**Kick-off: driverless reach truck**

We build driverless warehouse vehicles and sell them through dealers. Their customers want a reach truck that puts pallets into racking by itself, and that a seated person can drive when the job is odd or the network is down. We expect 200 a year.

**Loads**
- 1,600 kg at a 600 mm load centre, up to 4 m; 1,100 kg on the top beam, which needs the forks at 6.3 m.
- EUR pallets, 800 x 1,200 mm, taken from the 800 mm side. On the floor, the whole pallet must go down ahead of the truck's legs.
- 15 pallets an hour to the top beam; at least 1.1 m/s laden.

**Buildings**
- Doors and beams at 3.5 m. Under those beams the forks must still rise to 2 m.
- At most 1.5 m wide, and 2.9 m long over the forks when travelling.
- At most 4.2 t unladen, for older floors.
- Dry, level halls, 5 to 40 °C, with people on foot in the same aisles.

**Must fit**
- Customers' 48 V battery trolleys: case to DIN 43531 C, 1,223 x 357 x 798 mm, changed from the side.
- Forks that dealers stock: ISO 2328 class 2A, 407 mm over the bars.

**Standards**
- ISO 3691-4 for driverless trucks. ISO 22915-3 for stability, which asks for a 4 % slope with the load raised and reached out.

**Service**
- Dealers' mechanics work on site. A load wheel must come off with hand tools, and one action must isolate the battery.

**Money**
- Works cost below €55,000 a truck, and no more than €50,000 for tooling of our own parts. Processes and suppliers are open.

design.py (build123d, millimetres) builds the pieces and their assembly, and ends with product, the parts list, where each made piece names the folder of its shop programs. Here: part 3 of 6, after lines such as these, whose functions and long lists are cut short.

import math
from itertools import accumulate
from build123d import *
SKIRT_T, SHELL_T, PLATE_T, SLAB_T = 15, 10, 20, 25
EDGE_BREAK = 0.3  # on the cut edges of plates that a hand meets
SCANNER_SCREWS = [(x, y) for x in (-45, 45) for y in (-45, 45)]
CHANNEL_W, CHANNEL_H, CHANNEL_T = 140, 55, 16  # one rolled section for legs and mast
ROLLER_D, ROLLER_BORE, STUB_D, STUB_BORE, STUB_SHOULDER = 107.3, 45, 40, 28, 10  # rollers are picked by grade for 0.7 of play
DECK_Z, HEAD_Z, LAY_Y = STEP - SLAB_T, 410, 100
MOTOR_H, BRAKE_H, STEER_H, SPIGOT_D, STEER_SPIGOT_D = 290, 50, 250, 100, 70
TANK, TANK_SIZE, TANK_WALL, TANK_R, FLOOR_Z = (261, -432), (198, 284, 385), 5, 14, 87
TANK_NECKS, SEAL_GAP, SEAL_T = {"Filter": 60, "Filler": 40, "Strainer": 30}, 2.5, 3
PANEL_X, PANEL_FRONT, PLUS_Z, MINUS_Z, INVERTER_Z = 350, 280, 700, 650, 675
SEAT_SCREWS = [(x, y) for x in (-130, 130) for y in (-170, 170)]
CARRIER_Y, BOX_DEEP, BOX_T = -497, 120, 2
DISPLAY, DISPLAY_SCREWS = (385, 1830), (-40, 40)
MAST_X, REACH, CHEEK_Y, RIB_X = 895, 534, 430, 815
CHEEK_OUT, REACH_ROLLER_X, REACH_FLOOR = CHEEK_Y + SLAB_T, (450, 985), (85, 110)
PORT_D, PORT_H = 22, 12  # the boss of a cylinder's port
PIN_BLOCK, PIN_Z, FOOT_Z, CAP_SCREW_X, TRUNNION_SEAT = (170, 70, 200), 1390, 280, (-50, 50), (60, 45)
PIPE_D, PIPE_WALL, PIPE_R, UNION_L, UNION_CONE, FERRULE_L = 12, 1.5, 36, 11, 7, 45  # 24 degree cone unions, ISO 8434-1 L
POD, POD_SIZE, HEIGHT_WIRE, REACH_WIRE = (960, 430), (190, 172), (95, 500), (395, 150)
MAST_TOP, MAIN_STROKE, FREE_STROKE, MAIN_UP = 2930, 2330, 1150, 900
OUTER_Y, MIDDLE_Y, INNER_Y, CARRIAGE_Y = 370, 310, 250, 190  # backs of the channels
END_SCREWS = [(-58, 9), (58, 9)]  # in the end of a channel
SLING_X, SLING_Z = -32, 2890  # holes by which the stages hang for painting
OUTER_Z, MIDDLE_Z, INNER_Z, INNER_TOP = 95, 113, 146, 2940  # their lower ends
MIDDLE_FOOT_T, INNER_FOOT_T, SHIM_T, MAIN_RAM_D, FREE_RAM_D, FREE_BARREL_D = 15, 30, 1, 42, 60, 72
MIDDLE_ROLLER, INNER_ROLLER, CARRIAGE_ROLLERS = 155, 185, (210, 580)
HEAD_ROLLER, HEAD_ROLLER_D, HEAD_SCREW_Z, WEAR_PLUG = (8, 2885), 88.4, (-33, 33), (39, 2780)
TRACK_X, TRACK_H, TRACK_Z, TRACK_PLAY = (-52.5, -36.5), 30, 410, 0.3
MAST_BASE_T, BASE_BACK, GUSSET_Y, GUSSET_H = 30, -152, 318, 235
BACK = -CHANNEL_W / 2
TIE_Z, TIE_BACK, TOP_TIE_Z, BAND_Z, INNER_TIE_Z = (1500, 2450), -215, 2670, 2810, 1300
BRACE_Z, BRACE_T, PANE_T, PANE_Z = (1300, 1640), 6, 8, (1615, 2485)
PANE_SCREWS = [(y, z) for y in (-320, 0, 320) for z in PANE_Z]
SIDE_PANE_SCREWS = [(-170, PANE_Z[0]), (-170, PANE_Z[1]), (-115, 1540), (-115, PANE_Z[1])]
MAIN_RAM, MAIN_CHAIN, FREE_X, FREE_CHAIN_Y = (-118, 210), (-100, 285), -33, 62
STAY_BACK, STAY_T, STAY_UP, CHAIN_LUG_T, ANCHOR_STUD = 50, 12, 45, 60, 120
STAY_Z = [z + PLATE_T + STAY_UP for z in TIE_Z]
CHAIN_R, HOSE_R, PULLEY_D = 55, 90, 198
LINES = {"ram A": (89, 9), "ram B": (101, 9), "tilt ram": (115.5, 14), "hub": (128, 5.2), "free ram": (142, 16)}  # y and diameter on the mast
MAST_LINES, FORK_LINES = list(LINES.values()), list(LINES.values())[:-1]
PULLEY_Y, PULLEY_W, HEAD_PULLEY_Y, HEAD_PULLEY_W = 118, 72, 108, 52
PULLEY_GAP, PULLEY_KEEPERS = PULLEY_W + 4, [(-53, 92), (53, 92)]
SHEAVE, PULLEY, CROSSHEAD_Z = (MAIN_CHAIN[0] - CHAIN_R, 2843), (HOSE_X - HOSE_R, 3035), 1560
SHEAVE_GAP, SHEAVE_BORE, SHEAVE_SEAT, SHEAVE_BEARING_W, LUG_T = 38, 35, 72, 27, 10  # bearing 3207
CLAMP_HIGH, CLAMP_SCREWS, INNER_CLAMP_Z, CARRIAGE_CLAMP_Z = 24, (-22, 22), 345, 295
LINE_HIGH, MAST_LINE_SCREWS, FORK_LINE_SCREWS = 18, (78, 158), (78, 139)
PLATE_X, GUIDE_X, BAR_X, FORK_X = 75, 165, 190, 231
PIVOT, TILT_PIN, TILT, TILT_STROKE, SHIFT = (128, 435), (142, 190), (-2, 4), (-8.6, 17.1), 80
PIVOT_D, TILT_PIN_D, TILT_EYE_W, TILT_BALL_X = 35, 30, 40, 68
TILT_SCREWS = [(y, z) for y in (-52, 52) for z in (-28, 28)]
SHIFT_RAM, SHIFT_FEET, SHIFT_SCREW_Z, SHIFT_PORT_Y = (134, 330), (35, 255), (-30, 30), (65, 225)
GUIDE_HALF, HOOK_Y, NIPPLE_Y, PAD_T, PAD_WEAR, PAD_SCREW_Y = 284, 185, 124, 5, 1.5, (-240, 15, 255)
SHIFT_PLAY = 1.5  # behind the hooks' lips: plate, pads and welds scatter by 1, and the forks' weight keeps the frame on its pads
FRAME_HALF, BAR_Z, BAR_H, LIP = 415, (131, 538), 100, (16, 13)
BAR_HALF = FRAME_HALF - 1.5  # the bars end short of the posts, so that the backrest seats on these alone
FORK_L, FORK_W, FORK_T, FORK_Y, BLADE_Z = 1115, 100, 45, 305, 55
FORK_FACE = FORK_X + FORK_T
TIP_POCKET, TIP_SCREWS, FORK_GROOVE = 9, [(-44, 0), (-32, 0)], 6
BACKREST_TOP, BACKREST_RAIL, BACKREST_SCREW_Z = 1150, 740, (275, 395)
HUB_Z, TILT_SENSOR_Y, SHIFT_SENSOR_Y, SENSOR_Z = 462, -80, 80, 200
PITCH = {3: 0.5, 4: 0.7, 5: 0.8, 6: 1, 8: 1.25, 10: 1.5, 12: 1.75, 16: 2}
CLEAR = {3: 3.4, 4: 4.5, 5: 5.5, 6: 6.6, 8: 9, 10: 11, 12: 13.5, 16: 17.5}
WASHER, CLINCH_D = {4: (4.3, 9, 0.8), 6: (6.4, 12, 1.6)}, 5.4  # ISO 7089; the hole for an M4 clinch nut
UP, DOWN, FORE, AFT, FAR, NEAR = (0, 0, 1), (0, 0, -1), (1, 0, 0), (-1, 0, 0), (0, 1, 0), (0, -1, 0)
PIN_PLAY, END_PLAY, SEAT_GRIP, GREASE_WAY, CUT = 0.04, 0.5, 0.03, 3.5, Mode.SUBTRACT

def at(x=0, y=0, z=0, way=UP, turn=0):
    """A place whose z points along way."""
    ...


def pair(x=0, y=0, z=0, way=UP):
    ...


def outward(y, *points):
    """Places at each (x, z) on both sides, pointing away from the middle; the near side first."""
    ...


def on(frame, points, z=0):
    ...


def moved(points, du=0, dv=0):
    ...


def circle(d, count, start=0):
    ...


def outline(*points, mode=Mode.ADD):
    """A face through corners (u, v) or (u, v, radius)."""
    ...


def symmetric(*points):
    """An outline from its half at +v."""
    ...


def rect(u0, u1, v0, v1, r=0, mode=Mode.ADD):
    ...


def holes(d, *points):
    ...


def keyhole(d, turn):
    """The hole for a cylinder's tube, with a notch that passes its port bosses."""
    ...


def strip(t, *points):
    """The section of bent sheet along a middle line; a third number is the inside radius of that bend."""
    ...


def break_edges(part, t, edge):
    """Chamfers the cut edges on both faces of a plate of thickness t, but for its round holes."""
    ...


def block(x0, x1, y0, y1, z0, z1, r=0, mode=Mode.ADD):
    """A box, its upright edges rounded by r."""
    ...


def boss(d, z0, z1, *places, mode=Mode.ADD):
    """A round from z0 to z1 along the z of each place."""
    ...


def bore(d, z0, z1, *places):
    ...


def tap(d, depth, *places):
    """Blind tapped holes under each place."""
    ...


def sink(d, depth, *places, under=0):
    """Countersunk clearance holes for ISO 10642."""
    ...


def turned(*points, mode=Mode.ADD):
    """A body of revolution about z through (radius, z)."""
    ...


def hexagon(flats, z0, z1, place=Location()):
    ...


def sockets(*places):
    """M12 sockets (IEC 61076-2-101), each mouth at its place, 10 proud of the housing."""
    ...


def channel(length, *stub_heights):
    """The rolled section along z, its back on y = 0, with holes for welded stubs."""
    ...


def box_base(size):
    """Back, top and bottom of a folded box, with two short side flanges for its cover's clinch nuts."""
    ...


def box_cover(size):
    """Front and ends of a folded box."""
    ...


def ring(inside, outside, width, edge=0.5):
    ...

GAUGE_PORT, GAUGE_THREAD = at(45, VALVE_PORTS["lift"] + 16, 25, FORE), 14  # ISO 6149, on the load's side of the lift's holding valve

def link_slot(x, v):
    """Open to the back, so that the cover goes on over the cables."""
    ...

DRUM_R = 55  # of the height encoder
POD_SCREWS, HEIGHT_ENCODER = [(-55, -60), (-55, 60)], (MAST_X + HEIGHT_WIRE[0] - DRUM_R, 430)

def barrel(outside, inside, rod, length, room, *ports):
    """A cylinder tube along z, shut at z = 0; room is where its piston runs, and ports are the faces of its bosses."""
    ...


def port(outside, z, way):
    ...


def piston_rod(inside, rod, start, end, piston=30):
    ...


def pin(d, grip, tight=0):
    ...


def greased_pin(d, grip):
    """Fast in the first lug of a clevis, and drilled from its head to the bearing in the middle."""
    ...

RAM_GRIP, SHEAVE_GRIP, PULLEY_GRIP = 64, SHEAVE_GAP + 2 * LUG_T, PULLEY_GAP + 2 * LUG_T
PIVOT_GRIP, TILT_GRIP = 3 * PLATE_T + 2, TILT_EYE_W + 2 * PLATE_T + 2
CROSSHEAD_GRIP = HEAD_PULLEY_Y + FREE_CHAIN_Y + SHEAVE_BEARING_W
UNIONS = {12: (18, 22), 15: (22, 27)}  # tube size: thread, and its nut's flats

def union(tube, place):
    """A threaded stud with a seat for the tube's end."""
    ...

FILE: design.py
def make_height_encoder():
    with BuildPart() as part:
        block(-20, 20, -86, 86, 0, 6, 8)
        block(-62, 62, -62, 62, 0, 70, 22)
        boss(58, 70, 100)
        boss(12, 45, 80, at(DRUM_R, 0, HEIGHT_WIRE[1] - CHEEK_OUT, NEAR))
        sockets(at(-38, 0, 86, AFT))
        bore(CLEAR[6], 0, 6, (0, -75), (0, 75))
    return part.part


def make_reach_encoder():
    with BuildPart() as part:
        block(-20, 20, -54, 54, 0, 6, 8)
        block(-36, 36, -32, 32, 0, 76, 8)
        boss(14, 30, 50, at(0, 0, REACH_WIRE[1] - FLOOR_Z, FORE))
        sockets(at(-20, 42, 50, FAR))
        bore(CLEAR[6], 0, 6, (0, -45), (0, 45))
    return part.part


def make_wire_post():
    with BuildPart() as part:
        hexagon(10, 0, REACH_WIRE[1] - REACH_FLOOR[1] + 5)
        boss(6, -10, 0)
    return part.part


POD_SCANNER, POD_SLOT = (30, 60), 5  # in the pod's top, and in its rear end


def make_scanner_pod():
    with BuildPart() as part:
        box_base(POD_SIZE)
        bore(CLEAR[6], 0, BOX_T, *POD_SCREWS)
        bore(CLEAR[5], -BOX_T, 0, *[at(x, POD_SIZE[1] / 2, z, FAR) for x, z in moved(SCANNER_SCREWS, *POD_SCANNER)])
        bore(11, -BOX_T, 0, *[at(x, -POD_SIZE[1] / 2, z, NEAR) for x, z in moved(SCANNER_SCREWS, *POD_SCANNER)])  # for the driver
    return part.part


def make_pod_cover():
    with BuildPart() as part:
        box_cover(POD_SIZE)
        with BuildSketch(Plane.YZ.offset(POD_SIZE[0] / 2)):
            rect(20, 48, 30, 106, 5)  # the scanner looks along the forks
        extrude(amount=BOX_T, mode=CUT)
        link_slot(-POD_SIZE[0] / 2, POD_SLOT)
    return part.part


def make_safety_scanner():
    """Hangs by its base, z = 0; it scans 50 from there."""
    with BuildPart() as part:
        block(-52, 52, -52, 52, 0, 6, 6)
        turned((0, 6), (50, 6), (50, 36), (44, 38), (36, 72), (38, 72), (38, 80, 3), (0, 80))
        boss(14, 45, 58, at(0, 0, 22, AFT))
        bore(CLEAR[5], 0, 6, *SCANNER_SCREWS)
    return part.part


# ---------------------------------------------------------------- mast

def head_holes(foot):
    """For a head roller and a wear plug; both flanges are tapped, so that one channel serves either side."""
    sink(10, CHANNEL_T, *[at(z=HEAD_ROLLER[1] + dz - foot, way=NEAR) for dz in HEAD_SCREW_Z])
    bore(16, BACK, -BACK, at(0, WEAR_PLUG[0], WEAR_PLUG[1] - foot, FORE))


def make_outer_channel():
    with BuildPart() as part:
        channel(MAST_TOP - OUTER_Z, PIN_Z - OUTER_Z)
        bore(22, 0, CHANNEL_T, at(SLING_X, 0, SLING_Z - OUTER_Z, FAR))
        head_holes(OUTER_Z)
    return part.part


def head_stub():
    r, hole, rim = (ROLLER_BORE + SEAT_GRIP) / 2, STUB_BORE / 2, -BACK - CHANNEL_T - HEAD_ROLLER[0] - 0.2
    with BuildPart() as part:
        turned((hole, 0), (rim, 0), (rim, STUB_SHOULDER), (r, STUB_SHOULDER), (r, 36.5), (r - 1, 37.5), (hole, 37.5))
    return part.part


def make_head_stub():
    """Goes into the top of a channel with its roller once the next stage is in, and is screwed to the web."""
    with BuildPart() as part:
        add(head_stub())
        bore(10, 0, STUB_SHOULDER, *[(-HEAD_ROLLER[0], dz) for dz in HEAD_SCREW_Z])
    return part.part


def make_track_bar():
    """The head roller of the stage outside runs on its front face."""
    with BuildPart() as part:
        block(*TRACK_X, -TRACK_H / 2, TRACK_H / 2, TRACK_Z, MAST_TOP)
    return part.part


PLUG_L = TRACK_X[0] - TRACK_PLAY - BACK


def make_wear_plug():
    """Set behind a track bar, it keeps an empty stage from rocking back."""
    with BuildPart() as part:
        turned((0, -PLUG_L), (6.5, -PLUG_L), (8, 1 - PLUG_L), (8, 0), (0, 0))
        with BuildSketch():
            RegularPolygon(4, 6, major_radius=False)
        extrude(amount=-7, mode=CUT)
    return part.part


def make_mast_base(edge=EDGE_BREAK):
    with BuildPart() as part:
        block(BASE_BACK, 4 - BACK, -OUTER_Y - 10, OUTER_Y + 10, 0, MAST_BASE_T, 8)
        break_edges(part, MAST_BASE_T, edge)
        sink(12, MAST_BASE_T, *pair(*MAIN_RAM, way=DOWN))
    return part.part


def gusset(reach, high, toe, t):
    """Behind an outer channel's flange, from z = 0 upward."""
    with BuildPart() as part:
        with BuildSketch(Plane.XZ):
            outline((BACK - reach, 0), (BACK, 0), (BACK, high), (BACK - 10, high), (BACK - reach, toe))
        extrude(amount=t / 2, both=True)
    return part.part


def make_base_gusset():
    """Takes a main ram's thrust from the base up into the outer channel."""
    return gusset(BACK - BASE_BACK - 2, GUSSET_H, 40, SLAB_T)


def make_crown_gusset():
    return gusset(80, 100, 60, LUG_T)


def make_outer_tie():
    """Cradles the main rams, clear of the chains and of the inner stage's foot."""
    x, y = MAIN_RAM
    half = [(TIE_BACK, 300, 40), (-120, OUTER_Y, 40), (BACK, OUTER_Y), (BACK, 322), (-140, 322, 15), (-140, y + 45, 8), (x - 8, y + 45),
            (x - 8, y - 38), (-165, y - 38, 10)]
    with BuildPart() as part:
        with BuildSketch():
            symmetric(*half)
            holes(61, (x, -y), (x, y))
        extrude(amount=PLATE_T)
    return part.part


def make_ram_stay():
    """Holds a main ram's tube from behind, so that only its rod is free to buckle."""
    with BuildPart() as part:
        with BuildSketch():
            outline((-35, -STAY_UP), (35, -STAY_UP), (25, 25, 12), (-25, 25, 12))
            SlotOverall(CLEAR[12] + 5, CLEAR[12], rotation=90, mode=CUT)
        extrude(amount=STAY_T)
    return part.part


def tie_wrap(low, top):
    """Plate bent round an outer tie, from channel to channel."""
    x, y = TIE_BACK - BRACE_T / 2, OUTER_Y + BRACE_T / 2
    with BuildSketch(Plane.XY.offset(low)) as plan:
        strip(BRACE_T, (BACK + 20, -y), (x, -y, 20), (x, y, 20), (BACK + 20, y))
    extrude(plan.sketch, amount=top - low)


def make_mast_brace():
    """Wraps round the lower tie, and stiffens the outer stage at its trunnions."""
    top = BRACE_Z[1]
    with BuildPart() as part:
        tie_wrap(*BRACE_Z)
        with BuildSketch(Plane.XZ):
            outline((TIE_BACK + 40, top), (BACK + 20, top), (BACK + 20, TIE_Z[0]))
        extrude(amount=OUTER_Y + 2 * BRACE_T, both=True, mode=CUT)
        bore(6, 0, BRACE_T, *[at(TIE_BACK, y, z, AFT) for y, z in PANE_SCREWS[::2]], *outward(OUTER_Y, *SIDE_PANE_SCREWS[::2]))
        bore(32, 0, BRACE_T, *pair(TIE_BACK, MAIN_RAM[1], STAY_Z[0], AFT))  # for the stay screws
    return part.part


def make_screen_bar():
    with BuildPart() as part:
        tie_wrap(TIE_Z[1], TIE_Z[1] + 50)
        bore(6, 0, BRACE_T, *[at(TIE_BACK, y, z, AFT) for y, z in PANE_SCREWS[1::2]], *outward(OUTER_Y, *SIDE_PANE_SCREWS[1::2]))
    return part.part


def make_mast_screen():
    """With the two side screens it keeps the driver's hand out of the stages and chains."""
    half = OUTER_Y + BRACE_T + PANE_T
    with BuildPart() as part:
        block(-PANE_T, 0, -half, half, PANE_Z[0] - 25, PANE_Z[1] + 25)
        bore(8.5, 0, PANE_T, *[at(0, y, z, AFT) for y, z in PANE_SCREWS])
    return part.part


def make_side_screen():
    with BuildPart() as part:
        block(TIE_BACK - BRACE_T + 1, BACK, -PANE_T / 2, PANE_T / 2, TIE_Z[0], PANE_Z[1] + 25)
        bore(8.5, -PANE_T, PANE_T, *[at(x, 0, z, FAR) for x, z in SIDE_PANE_SCREWS])
    return part.part


def make_outer_crown(edge=EDGE_BREAK):
    back, x = PULLEY[0] - HOSE_R + LINE_HIGH, SHEAVE[0] - CHAIN_R
    with BuildPart() as part:
        with BuildSketch():
            symmetric((back, 300, 60), (-130, OUTER_Y + 40, 60), (-BACK + 10, OUTER_Y + 40, 15), (-BACK + 10, OUTER_Y), (BACK, OUTER_Y), (BACK, 322), (-165, 322, 15))
        extrude(amount=SLAB_T)
        break_edges(part, SLAB_T, edge)
        bore(CLEAR[16], 0, SLAB_T, *pair(x, MAIN_CHAIN[1]))
        tap(6, 14, *[at(back, y, SLAB_T / 2, AFT) for y in MAST_LINE_SCREWS])
    return part.part


def make_trunnion():
    gap = CHEEK_OUT - PIN_BLOCK[1] - OUTER_Y - 0.5
    with BuildPart() as part:
        turned((0, -14), (STUB_D / 2 - 1.2, -14), (STUB_D / 2 - 0.2, -13), (STUB_D / 2 - 0.2, 0), (40, 0), (40, gap), (24.96, gap), (24.96, 57), (24, 58), (0, 58))
    return part.part


def make_mast_foot():
    with BuildPart() as part:
        block(-50, 50, -30, 30, OUTER_Y + SHIM_T - CHEEK_Y, 0)
        tap(16, 32, at(-25), at(25))
    return part.part


def make_mast_shim():
    """Takes up the play between the two weldments."""
    with BuildPart() as part:
        block(-50, 50, -30, 30, 0, SHIM_T, 3)
        bore(CLEAR[16], 0, SHIM_T, (-25, 0), (25, 0))
    return part.part


def make_middle_channel():
    with BuildPart() as part:
        channel(MAST_TOP - MIDDLE_Z, MIDDLE_ROLLER - MIDDLE_Z)
        bore(14, 0, CHANNEL_T, at(SLING_X + 8, 0, SLING_Z - MIDDLE_Z, FAR))
        head_holes(MIDDLE_Z)
        tap(8, 20, *[at(x, y, 0, DOWN) for x, y in END_SCREWS])
    return part.part


MIDDLE_FOOT_SCREWS = [(x, way * (MIDDLE_Y - y)) for way in (-1, 1) for x, y in END_SCREWS]


def make_middle_foot():
    """Screwed on once the inner stage has been slid in from below."""
    with BuildPart() as part:
        block(BACK, -BACK, -MIDDLE_Y - 3, MIDDLE_Y + 3, 0, MIDDLE_FOOT_T, 4)
        sink(8, MIDDLE_FOOT_T, *[at(x, y, 0, DOWN) for x, y in MIDDLE_FOOT_SCREWS])
    return part.part


BAND_Y, BAND_BACK, BAND_H = MAIN_CHAIN[1] + SHEAVE_GAP / 2 + LUG_T, -245, MAST_TOP - PLATE_T - BAND_Z


def make_middle_band():
    x, y = BAND_BACK + LUG_T / 2, BAND_Y - LUG_T / 2
    with BuildPart() as part:
        with BuildSketch():
            strip(LUG_T, (BACK, -y), (x, -y, 15), (x, y, 15), (BACK, y))
        extrude(amount=BAND_H)
        bore(SHEAVE_BORE + 0.3, -BAND_Y, BAND_Y, at(SHEAVE[0], 0, SHEAVE[1] - BAND_Z, FAR))
    return part.part


def make_sheave_cheek():
    with BuildPart() as part:
        with BuildSketch(Plane.XZ):
            rect(BAND_BACK + LUG_T, BACK, 0, BAND_H)
            holes(SHEAVE_BORE + 0.3, (SHEAVE[0], SHEAVE[1] - BAND_Z))
        extrude(amount=LUG_T / 2, both=True)
    return part.part


def make_middle_crown():
    with BuildPart() as part:
        with BuildSketch():
            symmetric((BAND_BACK, BAND_Y, 25), (BACK, BAND_Y), (BACK, 256), (-90, 256), (-90, 178, 10), (-150, 178, 15))
            holes(CLEAR[12], (MAIN_RAM[0], -MAIN_RAM[1]), MAIN_RAM)
        extrude(amount=PLATE_T)
    return part.part


def make_pulley_lug():
    """Two bolts across the pair keep the lines in their grooves."""
    with BuildPart() as part:
        with BuildSketch(Plane.XZ):
            outline((-28, MAST_TOP - PULLEY[1]), (55, MAST_TOP - PULLEY[1]), (67, 104, 12), (-69, 104, 12))
            holes(SHEAVE_BORE + 0.3, (0, 0))
            holes(CLEAR[8], *PULLEY_KEEPERS)
        extrude(amount=LUG_T / 2, both=True)
    return part.part


def make_inner_channel():
    with BuildPart() as part:
        channel(INNER_TOP - INNER_Z, INNER_ROLLER - INNER_Z)
        tap(8, 20, *on(at(), END_SCREWS, INNER_TOP - INNER_Z))
    return part.part


def make_carriage_stop():
    """Shuts the top of an inner channel once the fork carriage is in."""
    with BuildPart() as part:
        block(BACK, -BACK, -3, CHANNEL_H, 0, 15, 3)
        bore(CLEAR[8], 0, 15, *END_SCREWS)
    return part.part


def make_inner_foot():
    """Carries the free-lift ram."""
    with BuildPart() as part:
        with BuildSketch():
            symmetric((-BACK, INNER_Y), (-84, INNER_Y, 10), (-84, 170, 20), (-110, 130, 20))
        extrude(amount=INNER_FOOT_T)
        sink(12, INNER_FOOT_T, at(FREE_X, way=DOWN))
    return part.part


def make_chain_lug():
    """Reaches from an inner channel's flange, between main ram and middle channel, to the chain."""
    with BuildPart() as part:
        with BuildSketch():
            outline((BACK, 185), (BACK, INNER_Y - 2), (BACK - 4, INNER_Y + 2, 8), (BACK - 4, MIDDLE_Y, 15), (-122, MIDDLE_Y, 15), (-122, 230), (-90, 185))
            holes(67, MAIN_RAM)
            holes(CLEAR[16], MAIN_CHAIN)
        extrude(amount=CHAIN_LUG_T / 2, both=True)
    return part.part

def make_inner_tie():
    with BuildPart() as part:
        with BuildSketch():
            symmetric((-113, 90, 20), (-100, 115, 20), (-100, 160, 20), (-84, 180, 20), (-84, INNER_Y - 5), (BACK, INNER_Y - 5), (BACK, 165, 6), (-6, 75, 20))
            with Locations((FREE_X, 0)):
                Circle(46)
                keyhole(FREE_BARREL_D + 1, 90)
            holes(CLEAR[16], *[(FREE_X - CHAIN_R, y) for y in (-FREE_CHAIN_Y, FREE_CHAIN_Y)])
        extrude(amount=SLAB_T)
    return part.part


def make_tie_rib():
    """Carries the pull of the free-lift chains out to the channels; notched for the anchors' nuts."""
    with BuildPart() as part:
        with BuildSketch(Plane.YZ):
            rect(5 - INNER_Y, INNER_Y - 5, -170, 0)
            for y in (-FREE_CHAIN_Y, FREE_CHAIN_Y):
                rect(y - 22, y + 22, -90, 20, 12, CUT)
        extrude(amount=-12)
    return part.part


HEAD_TIE_H, HOOD_SCREW_Y = 105, (185, 225)


def make_inner_head(edge=EDGE_BREAK):
    t = 15
    with BuildPart() as part:
        block(-t, 0, 5 - INNER_Y, INNER_Y - 5, -HEAD_TIE_H, 0)
        break_edges(part, t, edge)
        tap(6, 12, *[at(-7.5, y) for y in HOOD_SCREW_Y])
    return part.part


def make_pulley_guard(edge=EDGE_BREAK):
    """Rides on the inner stage and shields the hose pulley when the mast is down."""
    with BuildPart() as part:
        with BuildSketch(Plane.YZ.offset(BACK - 0.5)):
            strip(4, (170, 2), (INNER_Y, 2, 4), (INNER_Y, 208, 4), (PULLEY_Y, 208))
        extrude(amount=-218)
        block(-300, -100, 160, INNER_Y + 10, -1, 24, mode=CUT)
        block(-100, 0, 100, INNER_Y + 10, 180, 215, mode=CUT)
        break_edges(part, 4, edge)
        bore(CLEAR[6], 0, 4, *[(BACK - 7.5, y) for y in HOOD_SCREW_Y])
    return part.part


def make_clamp_bracket():
    z = INNER_CLAMP_Z
    with BuildPart() as part:
        with BuildSketch(Plane.YZ):
            outline((-30, INNER_Z), (30, INNER_Z), (30, z - 20, 20), (168, z - 20, 5), (168, z + 20, 5), (-168, z + 20, 5), (-168, z - 20, 5), (-30, z - 20, 20))
            holes(6, *[(y, z) for y in MAST_LINE_SCREWS], *[(-y, z) for y in FORK_LINE_SCREWS])
        extrude(amount=LUG_T)
    return part.part


MAIN_ROD_L, FREE_ROD_L, ROD_SEAT = MAST_TOP - PLATE_T - OUTER_Z, CROSSHEAD_Z - 50 - INNER_Z, (30, 20)
MAIN_PORT, FREE_PORT = port(60, 40, AFT), port(FREE_BARREL_D, 40, FAR)
STAY_PADS = [at(-STAY_BACK, 0, z - OUTER_Z, AFT) for z in STAY_Z]


def make_main_barrel():
    with BuildPart() as part:
        boss(36, -28, 0, *STAY_PADS)
        barrel(60, 50, MAIN_RAM_D, MAIN_STROKE + 115, (35, 65 + MAIN_STROKE), MAIN_PORT)
        union(PIPE_D, MAIN_PORT)
        bore(12, -20, 0, *STAY_PADS)
        bore(12, 0, 25)
    return part.part


def make_main_rod():
    with BuildPart() as part:
        piston_rod(50, MAIN_RAM_D, 35, MAIN_ROD_L)
        bore(12, MAIN_ROD_L - 25, MAIN_ROD_L)
    return part.part


def make_free_barrel():
    with BuildPart() as part:
        barrel(FREE_BARREL_D, 64, FREE_RAM_D, FREE_STROKE + 130, (35, 65 + FREE_STROKE), FREE_PORT)
        bore(12, 0, 25)
    return part.part


def make_free_rod():
    with BuildPart() as part:
        piston_rod(64, FREE_RAM_D, 35, FREE_ROD_L)
        boss(ROD_SEAT[0] - 0.1, FREE_ROD_L, FREE_ROD_L + 18)
    return part.part


KEEPER_SCREWS = [(-12, -15), (12, 15)]


def make_hose_keeper():
    """Keeps the hoses in their grooves when a pulse lifts them."""
    with BuildPart() as part:
        with BuildSketch(Plane.YZ):
            strip(4, (28, 32), (-37, 32, 4), (-37, 104, 4), (-HEAD_PULLEY_Y - HEAD_PULLEY_W / 2, 104))
        extrude(amount=22, both=True)
        bore(CLEAR[6], 30, 34, *KEEPER_SCREWS)
    return part.part


def make_crosshead():
    with BuildPart() as part:
        block(-30, 30, -43, 43, -50, 30)
        bore(SHEAVE_BORE, -43, 43, at(way=FAR))
        bore(ROD_SEAT[0], -50, ROD_SEAT[1] - 50)
        bore(8, 0, 30, at(z=-40, way=AFT))
        tap(6, 9, *on(at(), KEEPER_SCREWS, 30))
    return part.part


def make_crosshead_pin():
    return pin(SHEAVE_BORE, CROSSHEAD_GRIP)


def make_sheave_pin():
    return pin(SHEAVE_BORE, SHEAVE_GRIP)


def flanged_wheel(tread, flange, width, groove):
    w, g, seat, r = width / 2, groove / 2, SHEAVE_BEARING_W / 2, (SHEAVE_SEAT - SEAT_GRIP) / 2
    with BuildPart() as part:
        turned((32, -w), (flange / 2, -w), (flange / 2, -g), (tread / 2, -g), (tread / 2, g), (flange / 2, g), (flange / 2, w), (r + 1, w),
               (r, w - 1), (r, -seat), (32, -seat))
    return part.part


def make_chain_sheave():
    return flanged_wheel(2 * CHAIN_R - 16, 118, 34, 24)


def pulley(width, middle=0, lines=()):
    """A round groove for each line, so that all run on one radius."""
    w, seat, r = width / 2, SHEAVE_BEARING_W / 2, (SHEAVE_SEAT - SEAT_GRIP) / 2
    rim = []
    for z, root, across in grooves(middle, lines):
        rim += [(PULLEY_D / 2, z - across / 2), (root / 2, z - across / 2, across / 2), (root / 2, z + across / 2, across / 2), (PULLEY_D / 2, z + across / 2)]
    with BuildPart() as part:
        turned((32, -w), (PULLEY_D / 2, -w), *rim, (PULLEY_D / 2, w), (r + 1, w), (r, w - 1), (r, -seat), (32, -seat))
    return part.part


def grooves(middle, lines):
    """Each groove's place, root diameter and width."""
    return [(y - middle, 2 * HOSE_R - d, math.ceil(d + 0.5)) for y, d in lines]


def make_hose_pulley():
    return pulley(PULLEY_W, PULLEY_Y, MAST_LINES)


def make_head_pulley():
    return pulley(HEAD_PULLEY_W, HEAD_PULLEY_Y, FORK_LINES)


def make_pulley_pin():
    return pin(SHEAVE_BORE, PULLEY_GRIP)


def make_crown_spacer():
    return ring(SHEAVE_BORE + 0.2, 44, (PULLEY_GAP - SHEAVE_BEARING_W) / 2 - 0.3)


def make_sheave_spacer():
    return ring(SHEAVE_BORE + 0.2, 44, 5.2)


def make_pulley_spacer():
    return ring(SHEAVE_BORE + 0.2, 44, HEAD_PULLEY_Y - FREE_CHAIN_Y - SHEAVE_BEARING_W)


def make_chain_anchor():
    with BuildPart() as part:
        boss(16, -ANCHOR_STUD, 0)
        block(-10, 10, -13, 13, 0, 35, 3)
        boss(6, -15, 15, at(z=25, way=FAR))
    return part.part


# ---------------------------------------------------------------- fork carriage, tilt and side shift

CARRIAGE_LOW, CARRIAGE_TOP, ANCHOR_SHELF_Z, PIVOT_SEAT, LINE_WINDOW = 115, 640, 250, 42, (-142, -78)


def make_roller_plate():
    x, z = PIVOT
    front, rib = PLATE_X + PLATE_T + 8, CARRIAGE_LOW + SLAB_T
    with BuildPart() as part:
        with BuildSketch(Plane.XZ):
            outline((-45, 155, 20), (PLATE_X, 155, 10), (PLATE_X, CARRIAGE_LOW), (GUIDE_X, CARRIAGE_LOW), (GUIDE_X, rib), (front + 15, rib, 10), (front + 15, 200, 20),
                    (front, 240, 20), (front, 275, 10), (front - 7, 290, 10), (front - 7, z - 70, 15), (x + 35, z - 28, 32), (x + 35, z + 35, 35),
                    (front, z + 35), (front, CARRIAGE_TOP), (-45, CARRIAGE_TOP, 20))
            holes(STUB_D, *[(0, h) for h in CARRIAGE_ROLLERS])
            holes(PIVOT_SEAT, PIVOT)
        extrude(amount=PLATE_T / 2, both=True)
    return part.part


def make_carriage_plate():
    half = CARRIAGE_Y - PLATE_T
    with BuildPart() as part:
        with BuildSketch(Plane.YZ):
            rect(-half, half, CARRIAGE_LOW, CARRIAGE_TOP)
            rect(-90, 120, 360, 560, 30, CUT)
            rect(*LINE_WINDOW, 204, ANCHOR_SHELF_Z, 22, CUT)
            holes(77, (0, TILT_PIN[1]))
            holes(6, *[(-y, CARRIAGE_CLAMP_Z) for y in FORK_LINE_SCREWS])
        extrude(amount=PLATE_T)
        tap(8, 10, *on(at(PLATE_T, 0, TILT_PIN[1], FORE), TILT_SCREWS))  # blind, as the plate's back is in tension
        tap(6, 14, *[at(PLATE_T / 2, y, CARRIAGE_TOP) for y in (90, 150)])
    return part.part


def make_carriage_rib():
    """Under the tilt cylinder, as the anchor shelf is over it: the two carry its thrust out to the roller plates."""
    with BuildPart() as part:
        block(PLATE_X + PLATE_T, GUIDE_X, PLATE_T - CARRIAGE_Y, CARRIAGE_Y - PLATE_T, 0, SLAB_T)
    return part.part


def make_anchor_shelf():
    with BuildPart() as part:
        with BuildSketch():
            symmetric((PLATE_X, CARRIAGE_Y - PLATE_T), (0, CARRIAGE_Y - PLATE_T), (0, 42, 4), (24, 30, 10))
            rect(40, PLATE_X + PLATE_T, *LINE_WINDOW, 14, CUT)
            holes(CLEAR[16], *[(FREE_X + CHAIN_R, y) for y in (-FREE_CHAIN_Y, FREE_CHAIN_Y)])
        extrude(amount=SLAB_T)
    return part.part


def make_wire_arm():
    with BuildPart() as part:
        with BuildSketch():
            outline((PLATE_X, 70, 4), (120, 70, 4), (120, HEIGHT_WIRE[1] + 15, 8), (90, HEIGHT_WIRE[1] + 15, 8), (90, 220), (PLATE_X, 190))
            holes(CLEAR[6], (PLATE_X + PLATE_T / 2, 90), (PLATE_X + PLATE_T / 2, 150))
        extrude(amount=6)
    return part.part


def make_pivot_bush():
    """Its bore closes by 0.04 as it is pressed in."""
    return ring(PIVOT_D + 0.05, PIVOT_SEAT + 0.05, PLATE_T)


def make_pivot_pin():
    return greased_pin(PIVOT_D, PIVOT_GRIP)


def make_tilt_pin():
    return greased_pin(TILT_PIN_D, TILT_GRIP)


TILT_BASE = 18  # the cylinder's closed end
TILT_PORT, TILT_PORT_THREAD, ELBOW_LEAN, ELBOW_L = at(-36, 0, 11, AFT), 14, 22, 50
ELBOW_Z = LINES["tilt ram"][0] + TILT_PORT.position.X


def make_tilt_barrel():
    flange = PLATE_X + PLATE_T - TILT_BASE
    with BuildPart() as part:
        block(-64, 64, -40, 40, flange, flange + 12, 10)
        barrel(76, 63, 50, flange + 12, (25 + TILT_STROKE[0], 65 + TILT_STROKE[1]))
        bore(28, 0, 3, TILT_PORT)
        bore(TILT_PORT_THREAD, -14, 0, TILT_PORT)
        bore(CLEAR[8], flange, flange + 12, *TILT_SCREWS)
    return part.part


def make_burst_valve():
    """Screwed into the tilt cylinder, it shuts if the hose fails; its swivel elbow points the hose at its clamp."""
    with BuildPart() as part:
        boss(TILT_PORT_THREAD, -10, 0)
        hexagon(19, 0, ELBOW_Z - 12)
        boss(24, ELBOW_Z - 12, ELBOW_Z + 12)
        boss(18, 0, ELBOW_L, at(z=ELBOW_Z, way=FORE))
    return part.part


def make_tilt_rod():
    """A trunk piston with a ball seat."""
    ball = TILT_BALL_X - TILT_BASE
    with BuildPart() as part:
        boss(48, 25, 28)  # bottoms first, and leaves the port open
        boss(62.9, 28, 65)
        bore(28, ball, 65)
        with Locations((0, 0, ball)):
            Sphere(17.05, mode=CUT)
    return part.part


def make_tilt_strut():
    """Swings in the piston's seat; its eye has a hardened bush."""
    eye = at(z=TILT_PIN[0] - TILT_BALL_X, way=FORE)
    with BuildPart() as part:
        Sphere(17)
        boss(25, 0, eye.position.Z)
        boss(43, -TILT_EYE_W / 2, TILT_EYE_W / 2, eye)
        bore(TILT_PIN_D, -TILT_EYE_W / 2, TILT_EYE_W / 2, eye)
    return part.part


GUIDE_Z, FACE_PAD_Z, BACK_PAD_Z = (170, 495), 203, 485


def make_shift_guide():
    low, top = GUIDE_Z
    with BuildPart() as part:
        with BuildSketch(Plane.YZ):
            rect(-GUIDE_HALF, GUIDE_HALF, low, top)
            rect(-48, 48, low - 8, low)
            rect(-240, -70, 250, 345, 25, CUT)
            holes(CLEAR[12], *[(y, SHIFT_RAM[1] + dz) for y in SHIFT_FEET for dz in SHIFT_SCREW_Z])
            holes(4, *[(y, FACE_PAD_Z) for y in PAD_SCREW_Y], *[(-y, BACK_PAD_Z) for y in PAD_SCREW_Y])
        extrude(amount=PLATE_T)
        tap(4, 10, *[at(PLATE_T / 2, y, top) for y in PAD_SCREW_Y])
    return part.part


def make_guide_end():
    """Takes the pads' drag off their screws."""
    proud = PAD_T - 2
    with BuildPart() as part:
        block(-proud, PLATE_T + proud, -3, 3, GUIDE_Z[0] + 2, GUIDE_Z[1] + proud)
    return part.part


def make_shift_scale():
    with BuildPart() as part:
        block(-SHIFT - 15, SHIFT + 15, -5, 5, 0, 1.7)
    return part.part


def make_pivot_lug():
    with BuildPart() as part:
        with BuildSketch(Plane.XZ):
            outline((GUIDE_X - PIVOT[0], -48), (GUIDE_X - PIVOT[0], 30), (-30, 30, 29), (-30, -30, 28))
            holes(PIVOT_D, (0, 0))
        extrude(amount=PLATE_T / 2, both=True)
    return part.part


def make_tilt_lug():
    with BuildPart() as part:
        with BuildSketch(Plane.XZ):
            symmetric((GUIDE_X - TILT_PIN[0], 28), (-23, 28, 20))
            holes(TILT_PIN_D, (0, 0))
        extrude(amount=PLATE_T / 2, both=True)
    return part.part


def wear_pad(width):
    """Greased; its screws' heads lie under the depth that may wear away."""
    with BuildPart() as part:
        block(-width / 2, width / 2, 0.5 - GUIDE_HALF, GUIDE_HALF - 0.5, -PAD_T, 0, 2)
        sink(4, PAD_T, *[at(0, y) for y in PAD_SCREW_Y], under=PAD_WEAR)
    return part.part


def make_top_pad():
    return wear_pad(PLATE_T - 1)


def make_face_pad():
    return wear_pad(50)


SHIFT_BASE, SHIFT_LUG_Y = SHIFT_FEET[0] - 15, FRAME_HALF - 40
SHIFT_TAPS = [at(GUIDE_X - SHIFT_RAM[0], v, y - SHIFT_BASE, FORE) for y in SHIFT_FEET for v in SHIFT_SCREW_Z]
SHIFT_ELBOWS = [at(0, 55, y - SHIFT_BASE - 12, DOWN) for y in SHIFT_PORT_Y]


def make_shift_barrel():
    feet, ports = ([y - SHIFT_BASE for y in row] for row in (SHIFT_FEET, SHIFT_PORT_Y))
    with BuildPart() as part:
        for z in feet:
            block(-31, GUIDE_X - SHIFT_RAM[0], -42, 42, z - 15, z + 15, 3)
        barrel(60, 50, 25, feet[1] + 15, (30, 60 + 2 * SHIFT), *[port(60, z, FAR) for z in ports])
        for z in ports:
            block(-12, 12, 30 + PORT_H, 66, z - 12, z + 12, 3)
        bore(12, -20, 0, *SHIFT_TAPS)
    return part.part


def make_shift_rod():
    end = SHIFT_LUG_Y - SHIFT_BASE
    with BuildPart() as part:
        piston_rod(50, 25, 30 + SHIFT, end)
        bore(16, end - 30, end)
    return part.part


HOOK_SCREW_Y = [way * HOOK_Y + dy for way in (-1, 1) for dy in (-22, 22)]
HOOK_SCREW_DOWN, HOOK_GAP = LIP[1] + 12.5, (BAR_X - GUIDE_X + PAD_T + SHIFT_PLAY, 25)
HOOK_SCREWS = [at(0, y, -HOOK_SCREW_DOWN, FORE) for y in HOOK_SCREW_Y]
BAR_NIPPLES, HOOK_NIPPLE = pair(0, NIPPLE_Y, BAR_Z[0] - FACE_PAD_Z, FORE), at(GUIDE_X - BAR_X - 1, 0, PLATE_T)


def fork_bar():
    """The front face is x = 0 and the lip's edge z = 0."""
    block(-LIP[0], 0, -BAR_HALF, BAR_HALF, -BAR_H, 0)


def make_bar_backing():
    with BuildPart() as part:
        block(BAR_X - FORK_X, -LIP[0], -BAR_HALF, BAR_HALF, -BAR_H, -LIP[1])
    return part.part


def make_lower_backing():
    with BuildPart() as part:
        add(make_bar_backing())
        bore(CLEAR[12], BAR_X - FORK_X, 0, *HOOK_SCREWS)
        bore(GREASE_WAY, BAR_X - FORK_X, 0, *BAR_NIPPLES)
    return part.part


NOTCH_Y, NOTCH = [way * (FORK_Y - 60 * k) for way in (-1, 1) for k in range(3)], (16, 8)


def make_upper_bar():
    with BuildPart() as part:
        fork_bar()
        for y in NOTCH_Y:
            block(-LIP[0], 0, y - NOTCH[0] / 2, y + NOTCH[0] / 2, -NOTCH[1], 0, mode=CUT)
        bore(5, -LIP[0], 0, *[at(0, y, HUB_Z - BAR_Z[1], FORE) for y in (-85, 85)])
    return part.part


def make_lower_bar():
    """Fitted lip down."""
    with BuildPart() as part:
        fork_bar()
        sink(12, LIP[0], *HOOK_SCREWS)
        bore(6, -LIP[0], 0, *BAR_NIPPLES)
        bore(5, -LIP[0], 0, *[at(0, y + dy, BAR_Z[0] - SENSOR_Z, FORE) for y in (TILT_SENSOR_Y, 0, SHIFT_SENSOR_Y) for dy in (-24, 24)])
    return part.part


def make_shift_post():
    with BuildPart() as part:
        block(-20, 20, -20, 20, BAR_Z[0] + BAR_H, BAR_Z[1] - BAR_H)
        bore(16, -20, 20, *[at(z=z, way=FAR) for z in BACKREST_SCREW_Z])
    return part.part


def make_shift_lug():
    with BuildPart() as part:
        with BuildSketch(Plane.XZ):
            symmetric((BAR_X - SHIFT_RAM[0], 95), (-22, 22, 16))
            holes(CLEAR[16], (0, 0))
        extrude(amount=-SLAB_T)
    return part.part


def make_top_hook():
    """Two, welded along the upper bar, carry forks and load on the whole length of the guide's pads."""
    half = HOOK_Y - 1
    with BuildPart() as part:
        block(-50, 0, -half, half, -HOOK_GAP[1], PLATE_T)
        block(-HOOK_GAP[0], 0, -half, half, -HOOK_GAP[1], 0, mode=CUT)
        bore(6, -PLATE_T, 0, HOOK_NIPPLE)
    return part.part


def make_shift_hook():
    """Keeps the lower bar on the guide when the forks are set down."""
    with BuildPart() as part:
        block(-50, 0, -40, 40, -50, 0)
        block(-HOOK_GAP[0], 0, -40, 40, -50, HOOK_GAP[1] - 50, mode=CUT)
        tap(12, 26, *[at(0, y, -12.5, FORE) for y in (-22, 22)])
    return part.part


FORK_TIP, TIP_CUT, LATCH_X, LATCH_D, SHANK_TOP = FORK_FACE + FORK_L, (70, 25), FORK_X - LIP[0] / 2, 20, BAR_Z[1] + 32
HOOK_PLAY = 0.5
FORK_TAPER, FORK_MID, HEEL_R = FORK_TIP - 560, (FORK_X + FORK_T / 2, BLADE_Z - FORK_T / 2), 35
TIP_WAY = [(FORK_TIP - 150, (FORK_W - FORK_GROOVE) / 2, BLADE_Z - 6), (FORK_TIP - 70, 0, BLADE_Z - 6)]  # from the flank's groove to the pocket


def fork_side():
    low, top, hook, lip = BAR_Z[0], BAR_Z[1], BAR_X + 2, FORK_X - LIP[0] - HOOK_PLAY
    with BuildSketch(Plane.XZ) as side:
        outline((FORK_X, BLADE_Z - FORK_T, 50), (FORK_TAPER, BLADE_Z - FORK_T), (FORK_TIP, BLADE_Z - 12), (FORK_TIP, BLADE_Z), (FORK_FACE, BLADE_Z, 22),
                (FORK_FACE, SHANK_TOP, 15), (hook, SHANK_TOP, 10), (hook, top - 11), (lip, top - 11), (lip, top), (FORK_X - 5, top), (FORK_X - 5, top + 4, 2), (FORK_X, top + 4, 2),
                (FORK_X, low - HOOK_PLAY), (lip, low - HOOK_PLAY), (lip, low + 10), (hook, low + 10), (hook, low - 30, 10), (FORK_X, low - 30, 5))
    return side.sketch


def make_fork():
    """A sensor lies sunk in its nose; the lead is potted in a groove along the neutral line of either flank."""
    (x, z), (x0, y0, z0), (x1, _, _) = FORK_MID, *TIP_WAY
    with BuildPart() as part:
        extrude(fork_side(), amount=FORK_W / 2, both=True)
        with BuildSketch():
            for way in (-1, 1):
                outline((FORK_TIP - TIP_CUT[0], way * FORK_W / 2), (FORK_TIP, way * FORK_W / 2), (FORK_TIP, way * (FORK_W / 2 - TIP_CUT[1])))
        extrude(amount=BLADE_Z, mode=CUT)
        for way in (-1, 1):
            with BuildSketch(Plane.XZ.offset(way * FORK_W / 2)):
                strip(FORK_GROOVE, (x, 140), (x, z, HEEL_R - FORK_GROOVE / 2), (FORK_TAPER, z), (x0, z0))
            extrude(amount=FORK_GROOVE, both=True, mode=CUT)
            bore(FORK_GROOVE - 0.5, 0, FORK_W + 5, Location(Plane(TIP_WAY[1], z_dir=(x0 - x1, way * y0, 0))))
        block(x1 - 10, FORK_TIP + 10, -9, 9, BLADE_Z - TIP_POCKET, BLADE_Z, 5, CUT)
        bore(3, 0, BLADE_Z, *moved(TIP_SCREWS, FORK_TIP))
        bore(LATCH_D, BAR_Z[1] - 1, SHANK_TOP, (LATCH_X, 0))
    return part.part


def make_fork_latch():
    r, pin_r = LATCH_D / 2, NOTCH[0] / 2 - 0.5
    with BuildPart() as part:
        turned((0, -38), (pin_r - 1, -38), (pin_r, -37), (pin_r, -30), (r, -30), (r, 0), (r + 2, 0), (r + 2, 8), (5, 8), (5, 16), (13, 20), (13, 30, 4), (0, 30))
    return part.part


def make_tip_sensor():
    with BuildPart() as part:
        block(-50, -10, -8, 8, 0, TIP_POCKET - 1.5, 2)
        sink(3, TIP_POCKET, *on(at(), TIP_SCREWS, TIP_POCKET - 1.5))
    return part.part


def sensor_foot():
    block(-32, 32, -15, 15, 0, 4, 4)
    bore(CLEAR[5], 0, 4, (-24, 0), (24, 0))


def make_load_scanner():
    with BuildPart() as part:
        block(-16, 16, -80, 0, 0, 4)
        block(-30, 30, -118, -74, -20, 40, 4)
        boss(50, 0, 36, at(0, -118, 10, NEAR))
        sockets(at(0, -64, 24, FAR))
        sensor_foot()
    return part.part


def make_tilt_sensor():
    with BuildPart() as part:
        block(-17, 17, -20, 20, 0, 28, 4)
        sockets(at(0, 30, 16, FAR))
        sensor_foot()
    return part.part


def make_shift_sensor():
    """Its head reaches over the bar, and reads the scale on the guide."""
    with BuildPart() as part:
        block(-17, 17, -20, 50, 0, 28, 4)
        block(-12, 12, 34, 48, -43, 0)
        sockets(at(0, 60, 16, FAR))
        sensor_foot()
    return part.part


HUB_PORTS = [25 * k - 62.5 for k in range(6)]


def make_fork_hub():
    with BuildPart() as part:
        block(-94, 94, -15, 15, 0, 4, 4)
        block(-76, 76, -20, 20, 0, 30, 4)
        sockets(*[at(u, -30, 16, NEAR) for u in HUB_PORTS])
        bore(CLEAR[5], 0, 4, (-85, 0), (85, 0))
    return part.part


def make_backrest_hoop(edge=EDGE_BREAK):
    y, z = FRAME_HALF + 5, BACKREST_TOP - 5
    with BuildPart() as part:
        with BuildSketch(Plane.YZ):
            strip(10, (-y, 245), (-y, z, 80), (y, z, 80), (y, 245))
        extrude(amount=30, both=True)
        break_edges(part, 10, edge)
        bore(CLEAR[16], -y - 5, y + 5, *[at(z=h, way=FAR) for h in BACKREST_SCREW_Z])
    return part.part


def make_backrest_rail():
    with BuildPart() as part:
        block(-25, 25, -FRAME_HALF, FRAME_HALF, 0, 10)
    return part.part


def make_backrest_slat():
    with BuildPart() as part:
        block(-20, 20, -4, 4, 0, BACKREST_TOP - BACKREST_RAIL - 20)
    return part.part


# ---------------------------------------------------------------- standard parts

FLATS, NUT_H = {5: 8, 8: 13, 10: 16, 12: 18, 16: 24}, {5: 4.7, 8: 6.8, 16: 14.8}


def make_screw(standard, d, length):
    with BuildPart() as part:
        boss(d, -length, 0)
        top = {"ISO4762": d, "ISO7380": 0.55 * d, "ISO4017": 0.63 * d}.get(standard, 0)
        if standard == "ISO4017":
            hexagon(FLATS[d], 0, top)
        elif standard == "ISO4762":
            boss({3: 5.5, 4: 7, 5: 8.5, 6: 10}.get(d) or FLATS[d], 0, top)
        elif standard == "ISO7380":
            turned((0, 0), (0.875 * d, 0), (0.875 * d, 0.1 * d), (0.65 * d, top, 0.3 * d), (0, top))
        elif standard == "ISO10642":
            turned((0, 0), (1.12 * d, 0), (d / 2, -0.62 * d), (0, -0.62 * d))
        if standard != "ISO4017":
            with BuildSketch(Plane.XY.offset(top)):
                RegularPolygon(0.3 * d, 6, major_radius=False)
            extrude(amount=-0.4 * d, mode=CUT)
    return part.part


def make_washer(d):
    inside, outside, t = WASHER[d]
    with BuildPart() as part:
        boss(outside, 0, t)
        bore(inside, 0, t)
    return part.part


def make_clinch_nut():
    with BuildPart() as part:
        boss(7.9, 0, 2)
        boss(CLINCH_D, -0.9, 0)
        bore(4, -1, 2)
    return part.part


def make_nut(d):
    with BuildPart() as part:
        hexagon(FLATS[d], 0, NUT_H[d])
        bore(d, 0, NUT_H[d])
    return part.part


def make_grease_nipple():  # DIN 71412 A
    with BuildPart() as part:
        turned((0, -5), (3, -5), (3, 3), (2, 5), (3.25, 7), (2, 10), (0, 10))
        hexagon(7, 0, 3)
    return part.part


# ---------------------------------------------------------------- bill of materials

ORANGE, GREY, BLACK, ZINC = "#ee4a1c paint", "#34373a paint", "#1a1b1d paint", "zinc steel"
S355, S235, DC01, C45 = "structural steel S355", "mild steel S235", "steel DC01", "steel C45"
MADE = {name: stock for stock, names in {
    (S355, ORANGE): "Body shell",
    (S235, ORANGE): "Case end, Charge end",
    (S355, BLACK): "Skirt, Sill, Bay floor, Bay web, Drive deck, Pump shelf, Scanner shelf, Hood ledge, Floor ledge, Leg channel, Leg side, Leg top, "
                   "Leg sole, Wheel plate, Leg nose, Guard pad, Battery bearer, Battery rail, Reach cheek, Reach floor, Toe bar, Upright rib, Upright cap, "
                   "Ram lug, Ram block, Hose guide, Shelf post, Scanner ledge, Leg end",
    (S355, GREY): "Bulkhead, Post socket, Post boss, Fender cheek, Near wall, Far wall, Roof hoop, Roof brow, Roof bar, Roof slat, Pin block, Outer channel, "
                  "Mast base, Outer tie, Outer crown, Mast foot, Middle channel, Middle foot, Sheave cheek, Middle crown, Pulley lug, Inner channel, "
                  "Inner foot, Inner tie, Inner head, Clamp bracket, Crosshead, Roller plate, Carriage plate, Anchor shelf, Shift guide, Pivot lug, "
                  "Tilt lug, Upper bar, Lower bar, Bar backing, Shift post, Shift lug, Shift hook, Tie rib, Box carrier, "
                  "Ram stay, Chain lug, Carriage stop, Carriage rib, Guide end, Lower backing, Top hook, Base gusset, Crown gusset, Track bar",
    (S235, GREY): "Fender, Wheel guard, Far wheel guard, Case front, Case back, Case floor, Case lid, Battery retainer, Roof plate, Console trough, Display rail, Cover post, "
                  "Seat deck, Floor plate, Middle band, Pulley guard, Wire arm, Backrest hoop, Backrest rail, Backrest slat, Mast brace, Screen bar, Button plate",
    (S235, BLACK): "Ballast beam, Corner weight, Near weight, Wheel weight, Valve shelf, Battery stop, Leg duct, Fan plate",
    (DC01, GREY): "Control box, Control cover, Lamp box, Lamp cover, Scanner pod, Pod cover",
    (DC01, "#1d222b paint"): "Motor cover, Dash panel, Dash cheek",
    (S235, "#1d222b paint"): "Dash top, Dash lug",
    (S355, "steel"): "Stub axle, Roller stub, Head stub, Trunnion",
    (S235, ZINC): "Tank strap, Axle washer, Pinion washer, Axle spacer, Sheave spacer, Pulley spacer, Crown spacer, Mast shim, Hose keeper, Ram pipe",
    (C45, "steel"): "Chain sheave",
    ("alloy steel 42CrMo4", "steel"): "Ring gear, Steering pinion, Ram pin, Sheave pin, Pulley pin, Crosshead pin, Pivot pin, Tilt pin",
    ("cast iron", GREY): "Load hub, Drive hub",
    ("phosphor bronze", "bronze"): "Trunnion bush, Pivot bush",
    ("copper", "copper"): "Plus bar, Minus bar, Fuse link",
    ("aluminium 6063-T6", GREY): "Bumper rail, Side rail, Far side rail, Lower rail",
    ("aluminium 6061-T6", "aluminium"): "Cooling plate, Camera foot, Step trim",
    ("aluminium 6061-T6", "black anodised aluminium"): "Hose pulley, Head pulley",
    ("acetal (POM)", "black plastic"): "Top pad, Face pad",
    ("PC", "clear"): "Mast screen, Side screen",
    ("ABS", "#2c2e31 plastic"): "Console cover, Dash cover",
    ("HDPE", "#e6e2d2 plastic"): "Oil tank",
    ("rubber", "black rubber"): "Floor mat",
    ("FR4", "green plastic"): "Bus board, Interface board",
}.items() for name in names.split(", ")}


def threads(d, z0, z1, *places, male=False, pitch=None):
    places = [Pos(*p) if isinstance(p, tuple) else p for p in places or [(0, 0)]]
    return [{"male": male, "d": d, "pitch": pitch or PITCH[d], "from": list((p * Pos(0, 0, z0)).position), "to": list((p * Pos(0, 0, z1)).position)} for p in places]


GEARBOX, TRACTION = "helical-bevel wheel gearbox 20:1, oil bath", "AC traction motor 48 V 6.5 kW 1600 rpm with KTY84 winding sensor"
SLEWING, STEERING = "sealed four-point slewing bearing 80 x 230 with pilot and dowel", "AC steering motor 48 V 0.6 kW with planetary gearbox 40:1"
HELM_UNIT, ROLLER = "steering wheel sensor with friction, CAN, 24 V", "combined mast roller bearing 45 x 107.3 in grades of 0.5, sealed, side roller set by eccentric"
SMALL_ROLLER = "combined mast roller bearing 45 x 88.4 in grades of 0.5, sealed, side roller set by eccentric"
AXLE_BEARING, SHEAVE_BEARING = "ball bearing 6308-2RS C3 40 x 90 x 23", "double-row ball bearing 3207-2RS C3 35 x 72 x 27"
REACH_RAM, MAIN_LIFT_RAM = "hydraulic cylinder 50/32 x 534, cushioned, with transfer pipes, trunnions and spherical rod eye, 200 bar", "hydraulic cylinder, ram 42 x 2330 with two mounting pads and burst valve, 200 bar"
FREE_RAM, TILT_RAM = "hydraulic cylinder, ram 60 x 1150 with burst valve, cushioned, 200 bar", "hydraulic cylinder 63 x 26, single acting, with ball-seated push rod, 200 bar"
SHIFT_CYLINDER = "hydraulic cylinder 50/25 x 160 with elbow ports, 200 bar"
PANEL_THREAD = threads(22, 0, -40, male=True, pitch=1.5)


def union_threads(tube, place=Location(), male=False):
    return threads(UNIONS[tube][0], 2, UNION_L, place, male=male, pitch=1.5)


def stud_threads(*studs):
    return threads(8, PANEL_X - PANEL_FRONT, PANEL_X - PANEL_FRONT + 16, *[(u, z - INVERTER_Z) for u, z in studs], male=True)


BOUGHT = {  # name: (what is ordered, finish, grams, threads)
    "Switch edge": ("hollow rubber safety bumper edge with 8k2 contact strip, 40 stroke, 3.5 m", "black rubber", 5500),
    "Rubbing strip": ("soft hollow rubber D profile 33 x 51, 3.5 m", "black rubber", 2100),
    "Load tyre": ("polyurethane press-on tyre 285 x 100 on a steel band, bore 224.65 +-0.05", "#2a2724 plastic", 4500),
    "Drive tyre": ("polyurethane press-on tyre 360 x 130 on a steel band, bore 279.65 +-0.05", "#b8743c plastic", 9000),
    "Axle bearing inner": (AXLE_BEARING, "steel", 260), "Axle bearing outer": (AXLE_BEARING, "steel", 380),
    "Gearbox case": (GEARBOX, BLACK, 34000, threads(10, HEAD_Z, HEAD_Z - 17, *circle(206, 8, 22.5)) + threads(8, HEAD_Z, HEAD_Z - 17, *circle(254, 6))),
    "Gearbox input": (GEARBOX, "steel", 250), "Gearbox layshaft": (GEARBOX, "steel", 3200),
    "Gearbox output": (GEARBOX, "steel", 8000, threads(12, 65, 90, *circle(110, 6))),
    "Slewing inner": (SLEWING, "steel", 3300, threads(10, DECK_Z - HEAD_Z, 4, *circle(144, 8, 22.5))), "Slewing outer": (SLEWING, "steel", 3700),
    "Traction stator": (TRACTION, "aluminium", 32000, threads(6, MOTOR_H, MOTOR_H - 16, *circle(132, 3, 60))), "Traction rotor": (TRACTION, "steel", 14000),
    "Brake": ("spring-applied motor brake 24 V 50 W 70 Nm", "steel", 5800, threads(4, BRAKE_H, BRAKE_H - 10, *circle(70, 2, 90))),
    "Encoder": ("redundant safety encoder, two separate A/B outputs, 24 V, hollow shaft", "black plastic", 180),
    "Steering encoder": ("absolute encoder, 4096 turns, CANopen Safety, 24 V, hollow shaft", "black plastic", 220),
    "Steering motor": (STEERING, "aluminium", 9000, threads(4, STEER_H, STEER_H - 10, *circle(70, 2, 90))),
    "Steering shaft": (STEERING, "steel", 380, threads(6, -48, -32)),
    "Pump motor": ("AC pump motor 48 V 14 kW S3 15% with encoder and KTY84 winding sensor", BLACK, 52000, threads(10, 0, 24, *circle(106.4, 2))),
    "Gear pump": ("hydraulic gear pump 19 cm3, 210 bar", "aluminium", 3900),
    "Rubber mount": ("anti-vibration mount 40 x 25 M8", "black rubber", 70, threads(8, 0, -10, male=True) + threads(8, 25, 13)),
    "Return filter": ("tank-top return filter 60 l/min 10 um with inlet elbow, down pipe and diffuser", "aluminium", 1250), "Filler cap": ("filler breather with strainer and dipstick", "red plastic", 150),
    "Suction strainer": ("tank outlet with suction strainer DN25", ZINC, 180),
    "Suction elbow": ("moulded NBR rubber suction elbow DN25, 90 degrees", "black rubber", 95), "Hose clip": ("worm-drive hose clip DIN 3017 25-40", ZINC, 20),
    "Pressure sensor": ("two-channel pressure transducer 250 bar, PL d, 4-20 mA, 24 V", "steel", 150, threads(GAUGE_THREAD, 0, -12, male=True, pitch=1.5)),
    "Bay fan": ("axial fan 172 x 51, 48 V 24 W, 400 m3/h", "black plastic", 750),
    **{f"{name} seal": (f"NBR rubber tank grommet {d}", "black rubber", d / 4) for name, d in TANK_NECKS.items()},
    **{name: ("rubber grommet for a 44 hole in 4 sheet", "black rubber", 4) for name in ("Trough grommet", "Cable grommet")},
    "Roof bush": ("rubber cable bush for a 24 hole", "black rubber", 2),
    "Lead bush": ("slit rubber cable bush for a 14 hole", "black rubber", 2),
    "Window liner": ("rubber edge strip 20 x 3", "black rubber", 42), "Slot trim": ("rubber edge trim for 2 sheet", "black rubber", 2),
    "Valve block": ("four-spool proportional valve block with relief, load-holding valves and CAN driver, 24 V", "steel", 13000, threads(GAUGE_THREAD, 0, -14, GAUGE_PORT, pitch=1.5)),
    "Inverter": ("AC motor controller 48 V 450 A with two-channel safe torque off, CAN, logic 24 V", "black plastic", 3800, stud_threads((0, PLUS_Z), (0, MINUS_Z))),
    "Contactor": ("main contactor 48 V 400 A with precharge resistor and mirror contact, coil 24 V", "black plastic", 1100, stud_threads((-20, PLUS_Z), (20, PLUS_Z))),
    "Fuse block": ("fuse block with 355 A main fuse and two 15 A fuses", "#8a3324 plastic", 1000, stud_threads((30, PLUS_Z), (30, MINUS_Z))),
    "Steering driver": ("steering motor controller 48 V 40 A, CAN", "aluminium", 1400),
    "Converter": ("isolated DC/DC converter 48 V to 24 V 250 W, current limited, remote on", "aluminium", 1700),
    "Safety controller": ("two-channel safety controller PL d, 24 V, CAN", "yellow plastic", 1300),
    "Battery pack": ("LiFePO4 battery 48 V 400 Ah with BMS protection, thermistors, fuse and charging socket", "#27548a paint", 260000),
    "Battery plug": ("battery plug DIN 43589 320 A with pull handle", "black plastic", 650),
    "Seat": ("vinyl suspension seat with seat switch", "black plastic", 16000, threads(8, 0, 18, *SEAT_SCREWS)),
    "Pedal": ("floor pedal with Hall sensor 24 V", "black plastic", 500),
    "Helm sensor": (HELM_UNIT, "black plastic", 420), "Helm shaft": (HELM_UNIT, "steel", 200, threads(8, 124, 108)),
    "Steering wheel": ("steering wheel 220 with spinner knob", "black plastic", 600),
    "Lever unit": ("four fingertip levers with direction switch and horn button, CAN, 24 V", "black plastic", 380, threads(5, 0, 12, (-40, 0), (40, 0))),
    "Armrest": ("foam armrest pad 380 x 130", "black rubber", 350),
    "Stop button": ("emergency stop button 22 mm, two NC contacts", "red plastic", 55, PANEL_THREAD),
    "Key switch": ("key switch 22 mm, off, manual, automatic", "chrome", 50, PANEL_THREAD),
    "Reset button": ("blue push button 22 mm with collar, one NO contact", "#2d6fb5 plastic", 40, PANEL_THREAD),
    "Green lamp": ("LED signal lamp 24 V 2 W green", "#19f08c plastic", 80, PANEL_THREAD),
    "Red lamp": ("LED signal lamp 24 V 2 W red", "#5c3a34 plastic", 80, PANEL_THREAD),
    "Amber lamp": ("LED signal lamp with sounder 24 V 2 W amber", "#d89a3a plastic", 80, PANEL_THREAD),
    "Conduit gland": ("conduit gland M22", "black plastic", 35, threads(22, 0, -10, male=True, pitch=1.5)),
    "Cover latch": ("screw latch M4 with square escutcheon", "chrome", 40, threads(4, 0, -10, male=True)),
    "Aerial": ("WLAN aerial with lead", "#77797c plastic", 40, threads(22, 0, -12, male=True, pitch=1.5)),
    **{name: ("ring nut M22 x 1.5", "black plastic", 2, threads(22, 0, 6, pitch=1.5)) for name in ("Button nut", "Lamp nut", "Gland nut", "Aerial nut")},
    "Display": ("touch display 7 inch, CAN, 24 V 8 W", "black plastic", 800, threads(6, 0, 12, *[(dx, 0) for dx in DISPLAY_SCREWS])),
    "Computer": ("fanless navigation computer with WLAN, PoE port and inertial unit, 24 V 45 W", "aluminium", 1200),
    "Camera": ("navigation camera, PoE 5 W", "#3a3c3f plastic", 420, threads(4, 0, 10, (-20, 0), (20, 0))),
    "Work lamp": ("LED marker light 24 V 12 W", "white plastic", 400), "Top sensor": ("ultrasonic and photoelectric overhead sensor 24 V", "black plastic", 140),
    "Safety scanner": ("safety laser scanner 275 degrees, eight field sets, 24 V 4 W", "yellow plastic", 700),
    **{name: ("compact safety laser scanner 270 degrees with lead, eight field sets, 24 V 4 W", "yellow plastic", 250) for name in ("Leg scanner", "Side scanner")},
    "Load scanner": ("pallet laser scanner, CAN, 24 V 4 W", "#2d6fb5 plastic", 330), "Tip sensor": ("photoelectric fork-tip sensor 24 V", "#2d6fb5 plastic", 20),
    "Tilt sensor": ("inclinometer, CAN, 24 V", "black plastic", 80), "Shift sensor": ("absolute magnetic scale reader, CAN, 24 V", "black plastic", 130),
    "Shift scale": ("self-adhesive absolute-coded magnetic tape 10 x 190", "steel", 12),
    "Fork hub": ("CAN input hub IP67 with end resistor, six M12 ports", "black plastic", 280),
    "Height encoder": ("draw-wire encoder 10 m, CANopen Safety, 24 V", "aluminium", 1900), "Reach encoder": ("draw-wire encoder 1 m, CAN, 24 V", "aluminium", 550),
    "Wire post": ("hexagon spacer M6 x 45", ZINC, 32, threads(6, 0, -10, male=True)),
    "Reach barrel": (REACH_RAM, BLACK, 10500), "Reach rod": (REACH_RAM, "chrome", 4700),
    "Main barrel": (MAIN_LIFT_RAM, BLACK, 18300, threads(12, 0, 25) + threads(12, 0, -20, *STAY_PADS) + union_threads(PIPE_D, MAIN_PORT, True)),
    "Main rod": (MAIN_LIFT_RAM, "chrome", 30400, threads(12, MAIN_ROD_L, MAIN_ROD_L - 25)),

    "Free barrel": (FREE_RAM, BLACK, 10000, threads(12, 0, 25)), "Free rod": (FREE_RAM, "chrome", 29500),
    "Tilt barrel": (TILT_RAM, BLACK, 2400, threads(TILT_PORT_THREAD, 0, -12, TILT_PORT, pitch=1.5)), "Tilt rod": (TILT_RAM, "chrome", 780), "Tilt strut": (TILT_RAM, "steel", 530),
    "Burst valve": ("hose burst valve M14 x 1.5, shuts at 5 l/min, with swivel elbow and DN8 ferrule", ZINC, 260, threads(TILT_PORT_THREAD, 0, -10, male=True, pitch=1.5)),
    "Shift barrel": (SHIFT_CYLINDER, BLACK, 3900, threads(12, 0, -20, *SHIFT_TAPS)),
    "Shift rod": (SHIFT_CYLINDER, "chrome", 1250, threads(16, SHIFT_LUG_Y - SHIFT_BASE, SHIFT_LUG_Y - SHIFT_BASE - 30)),
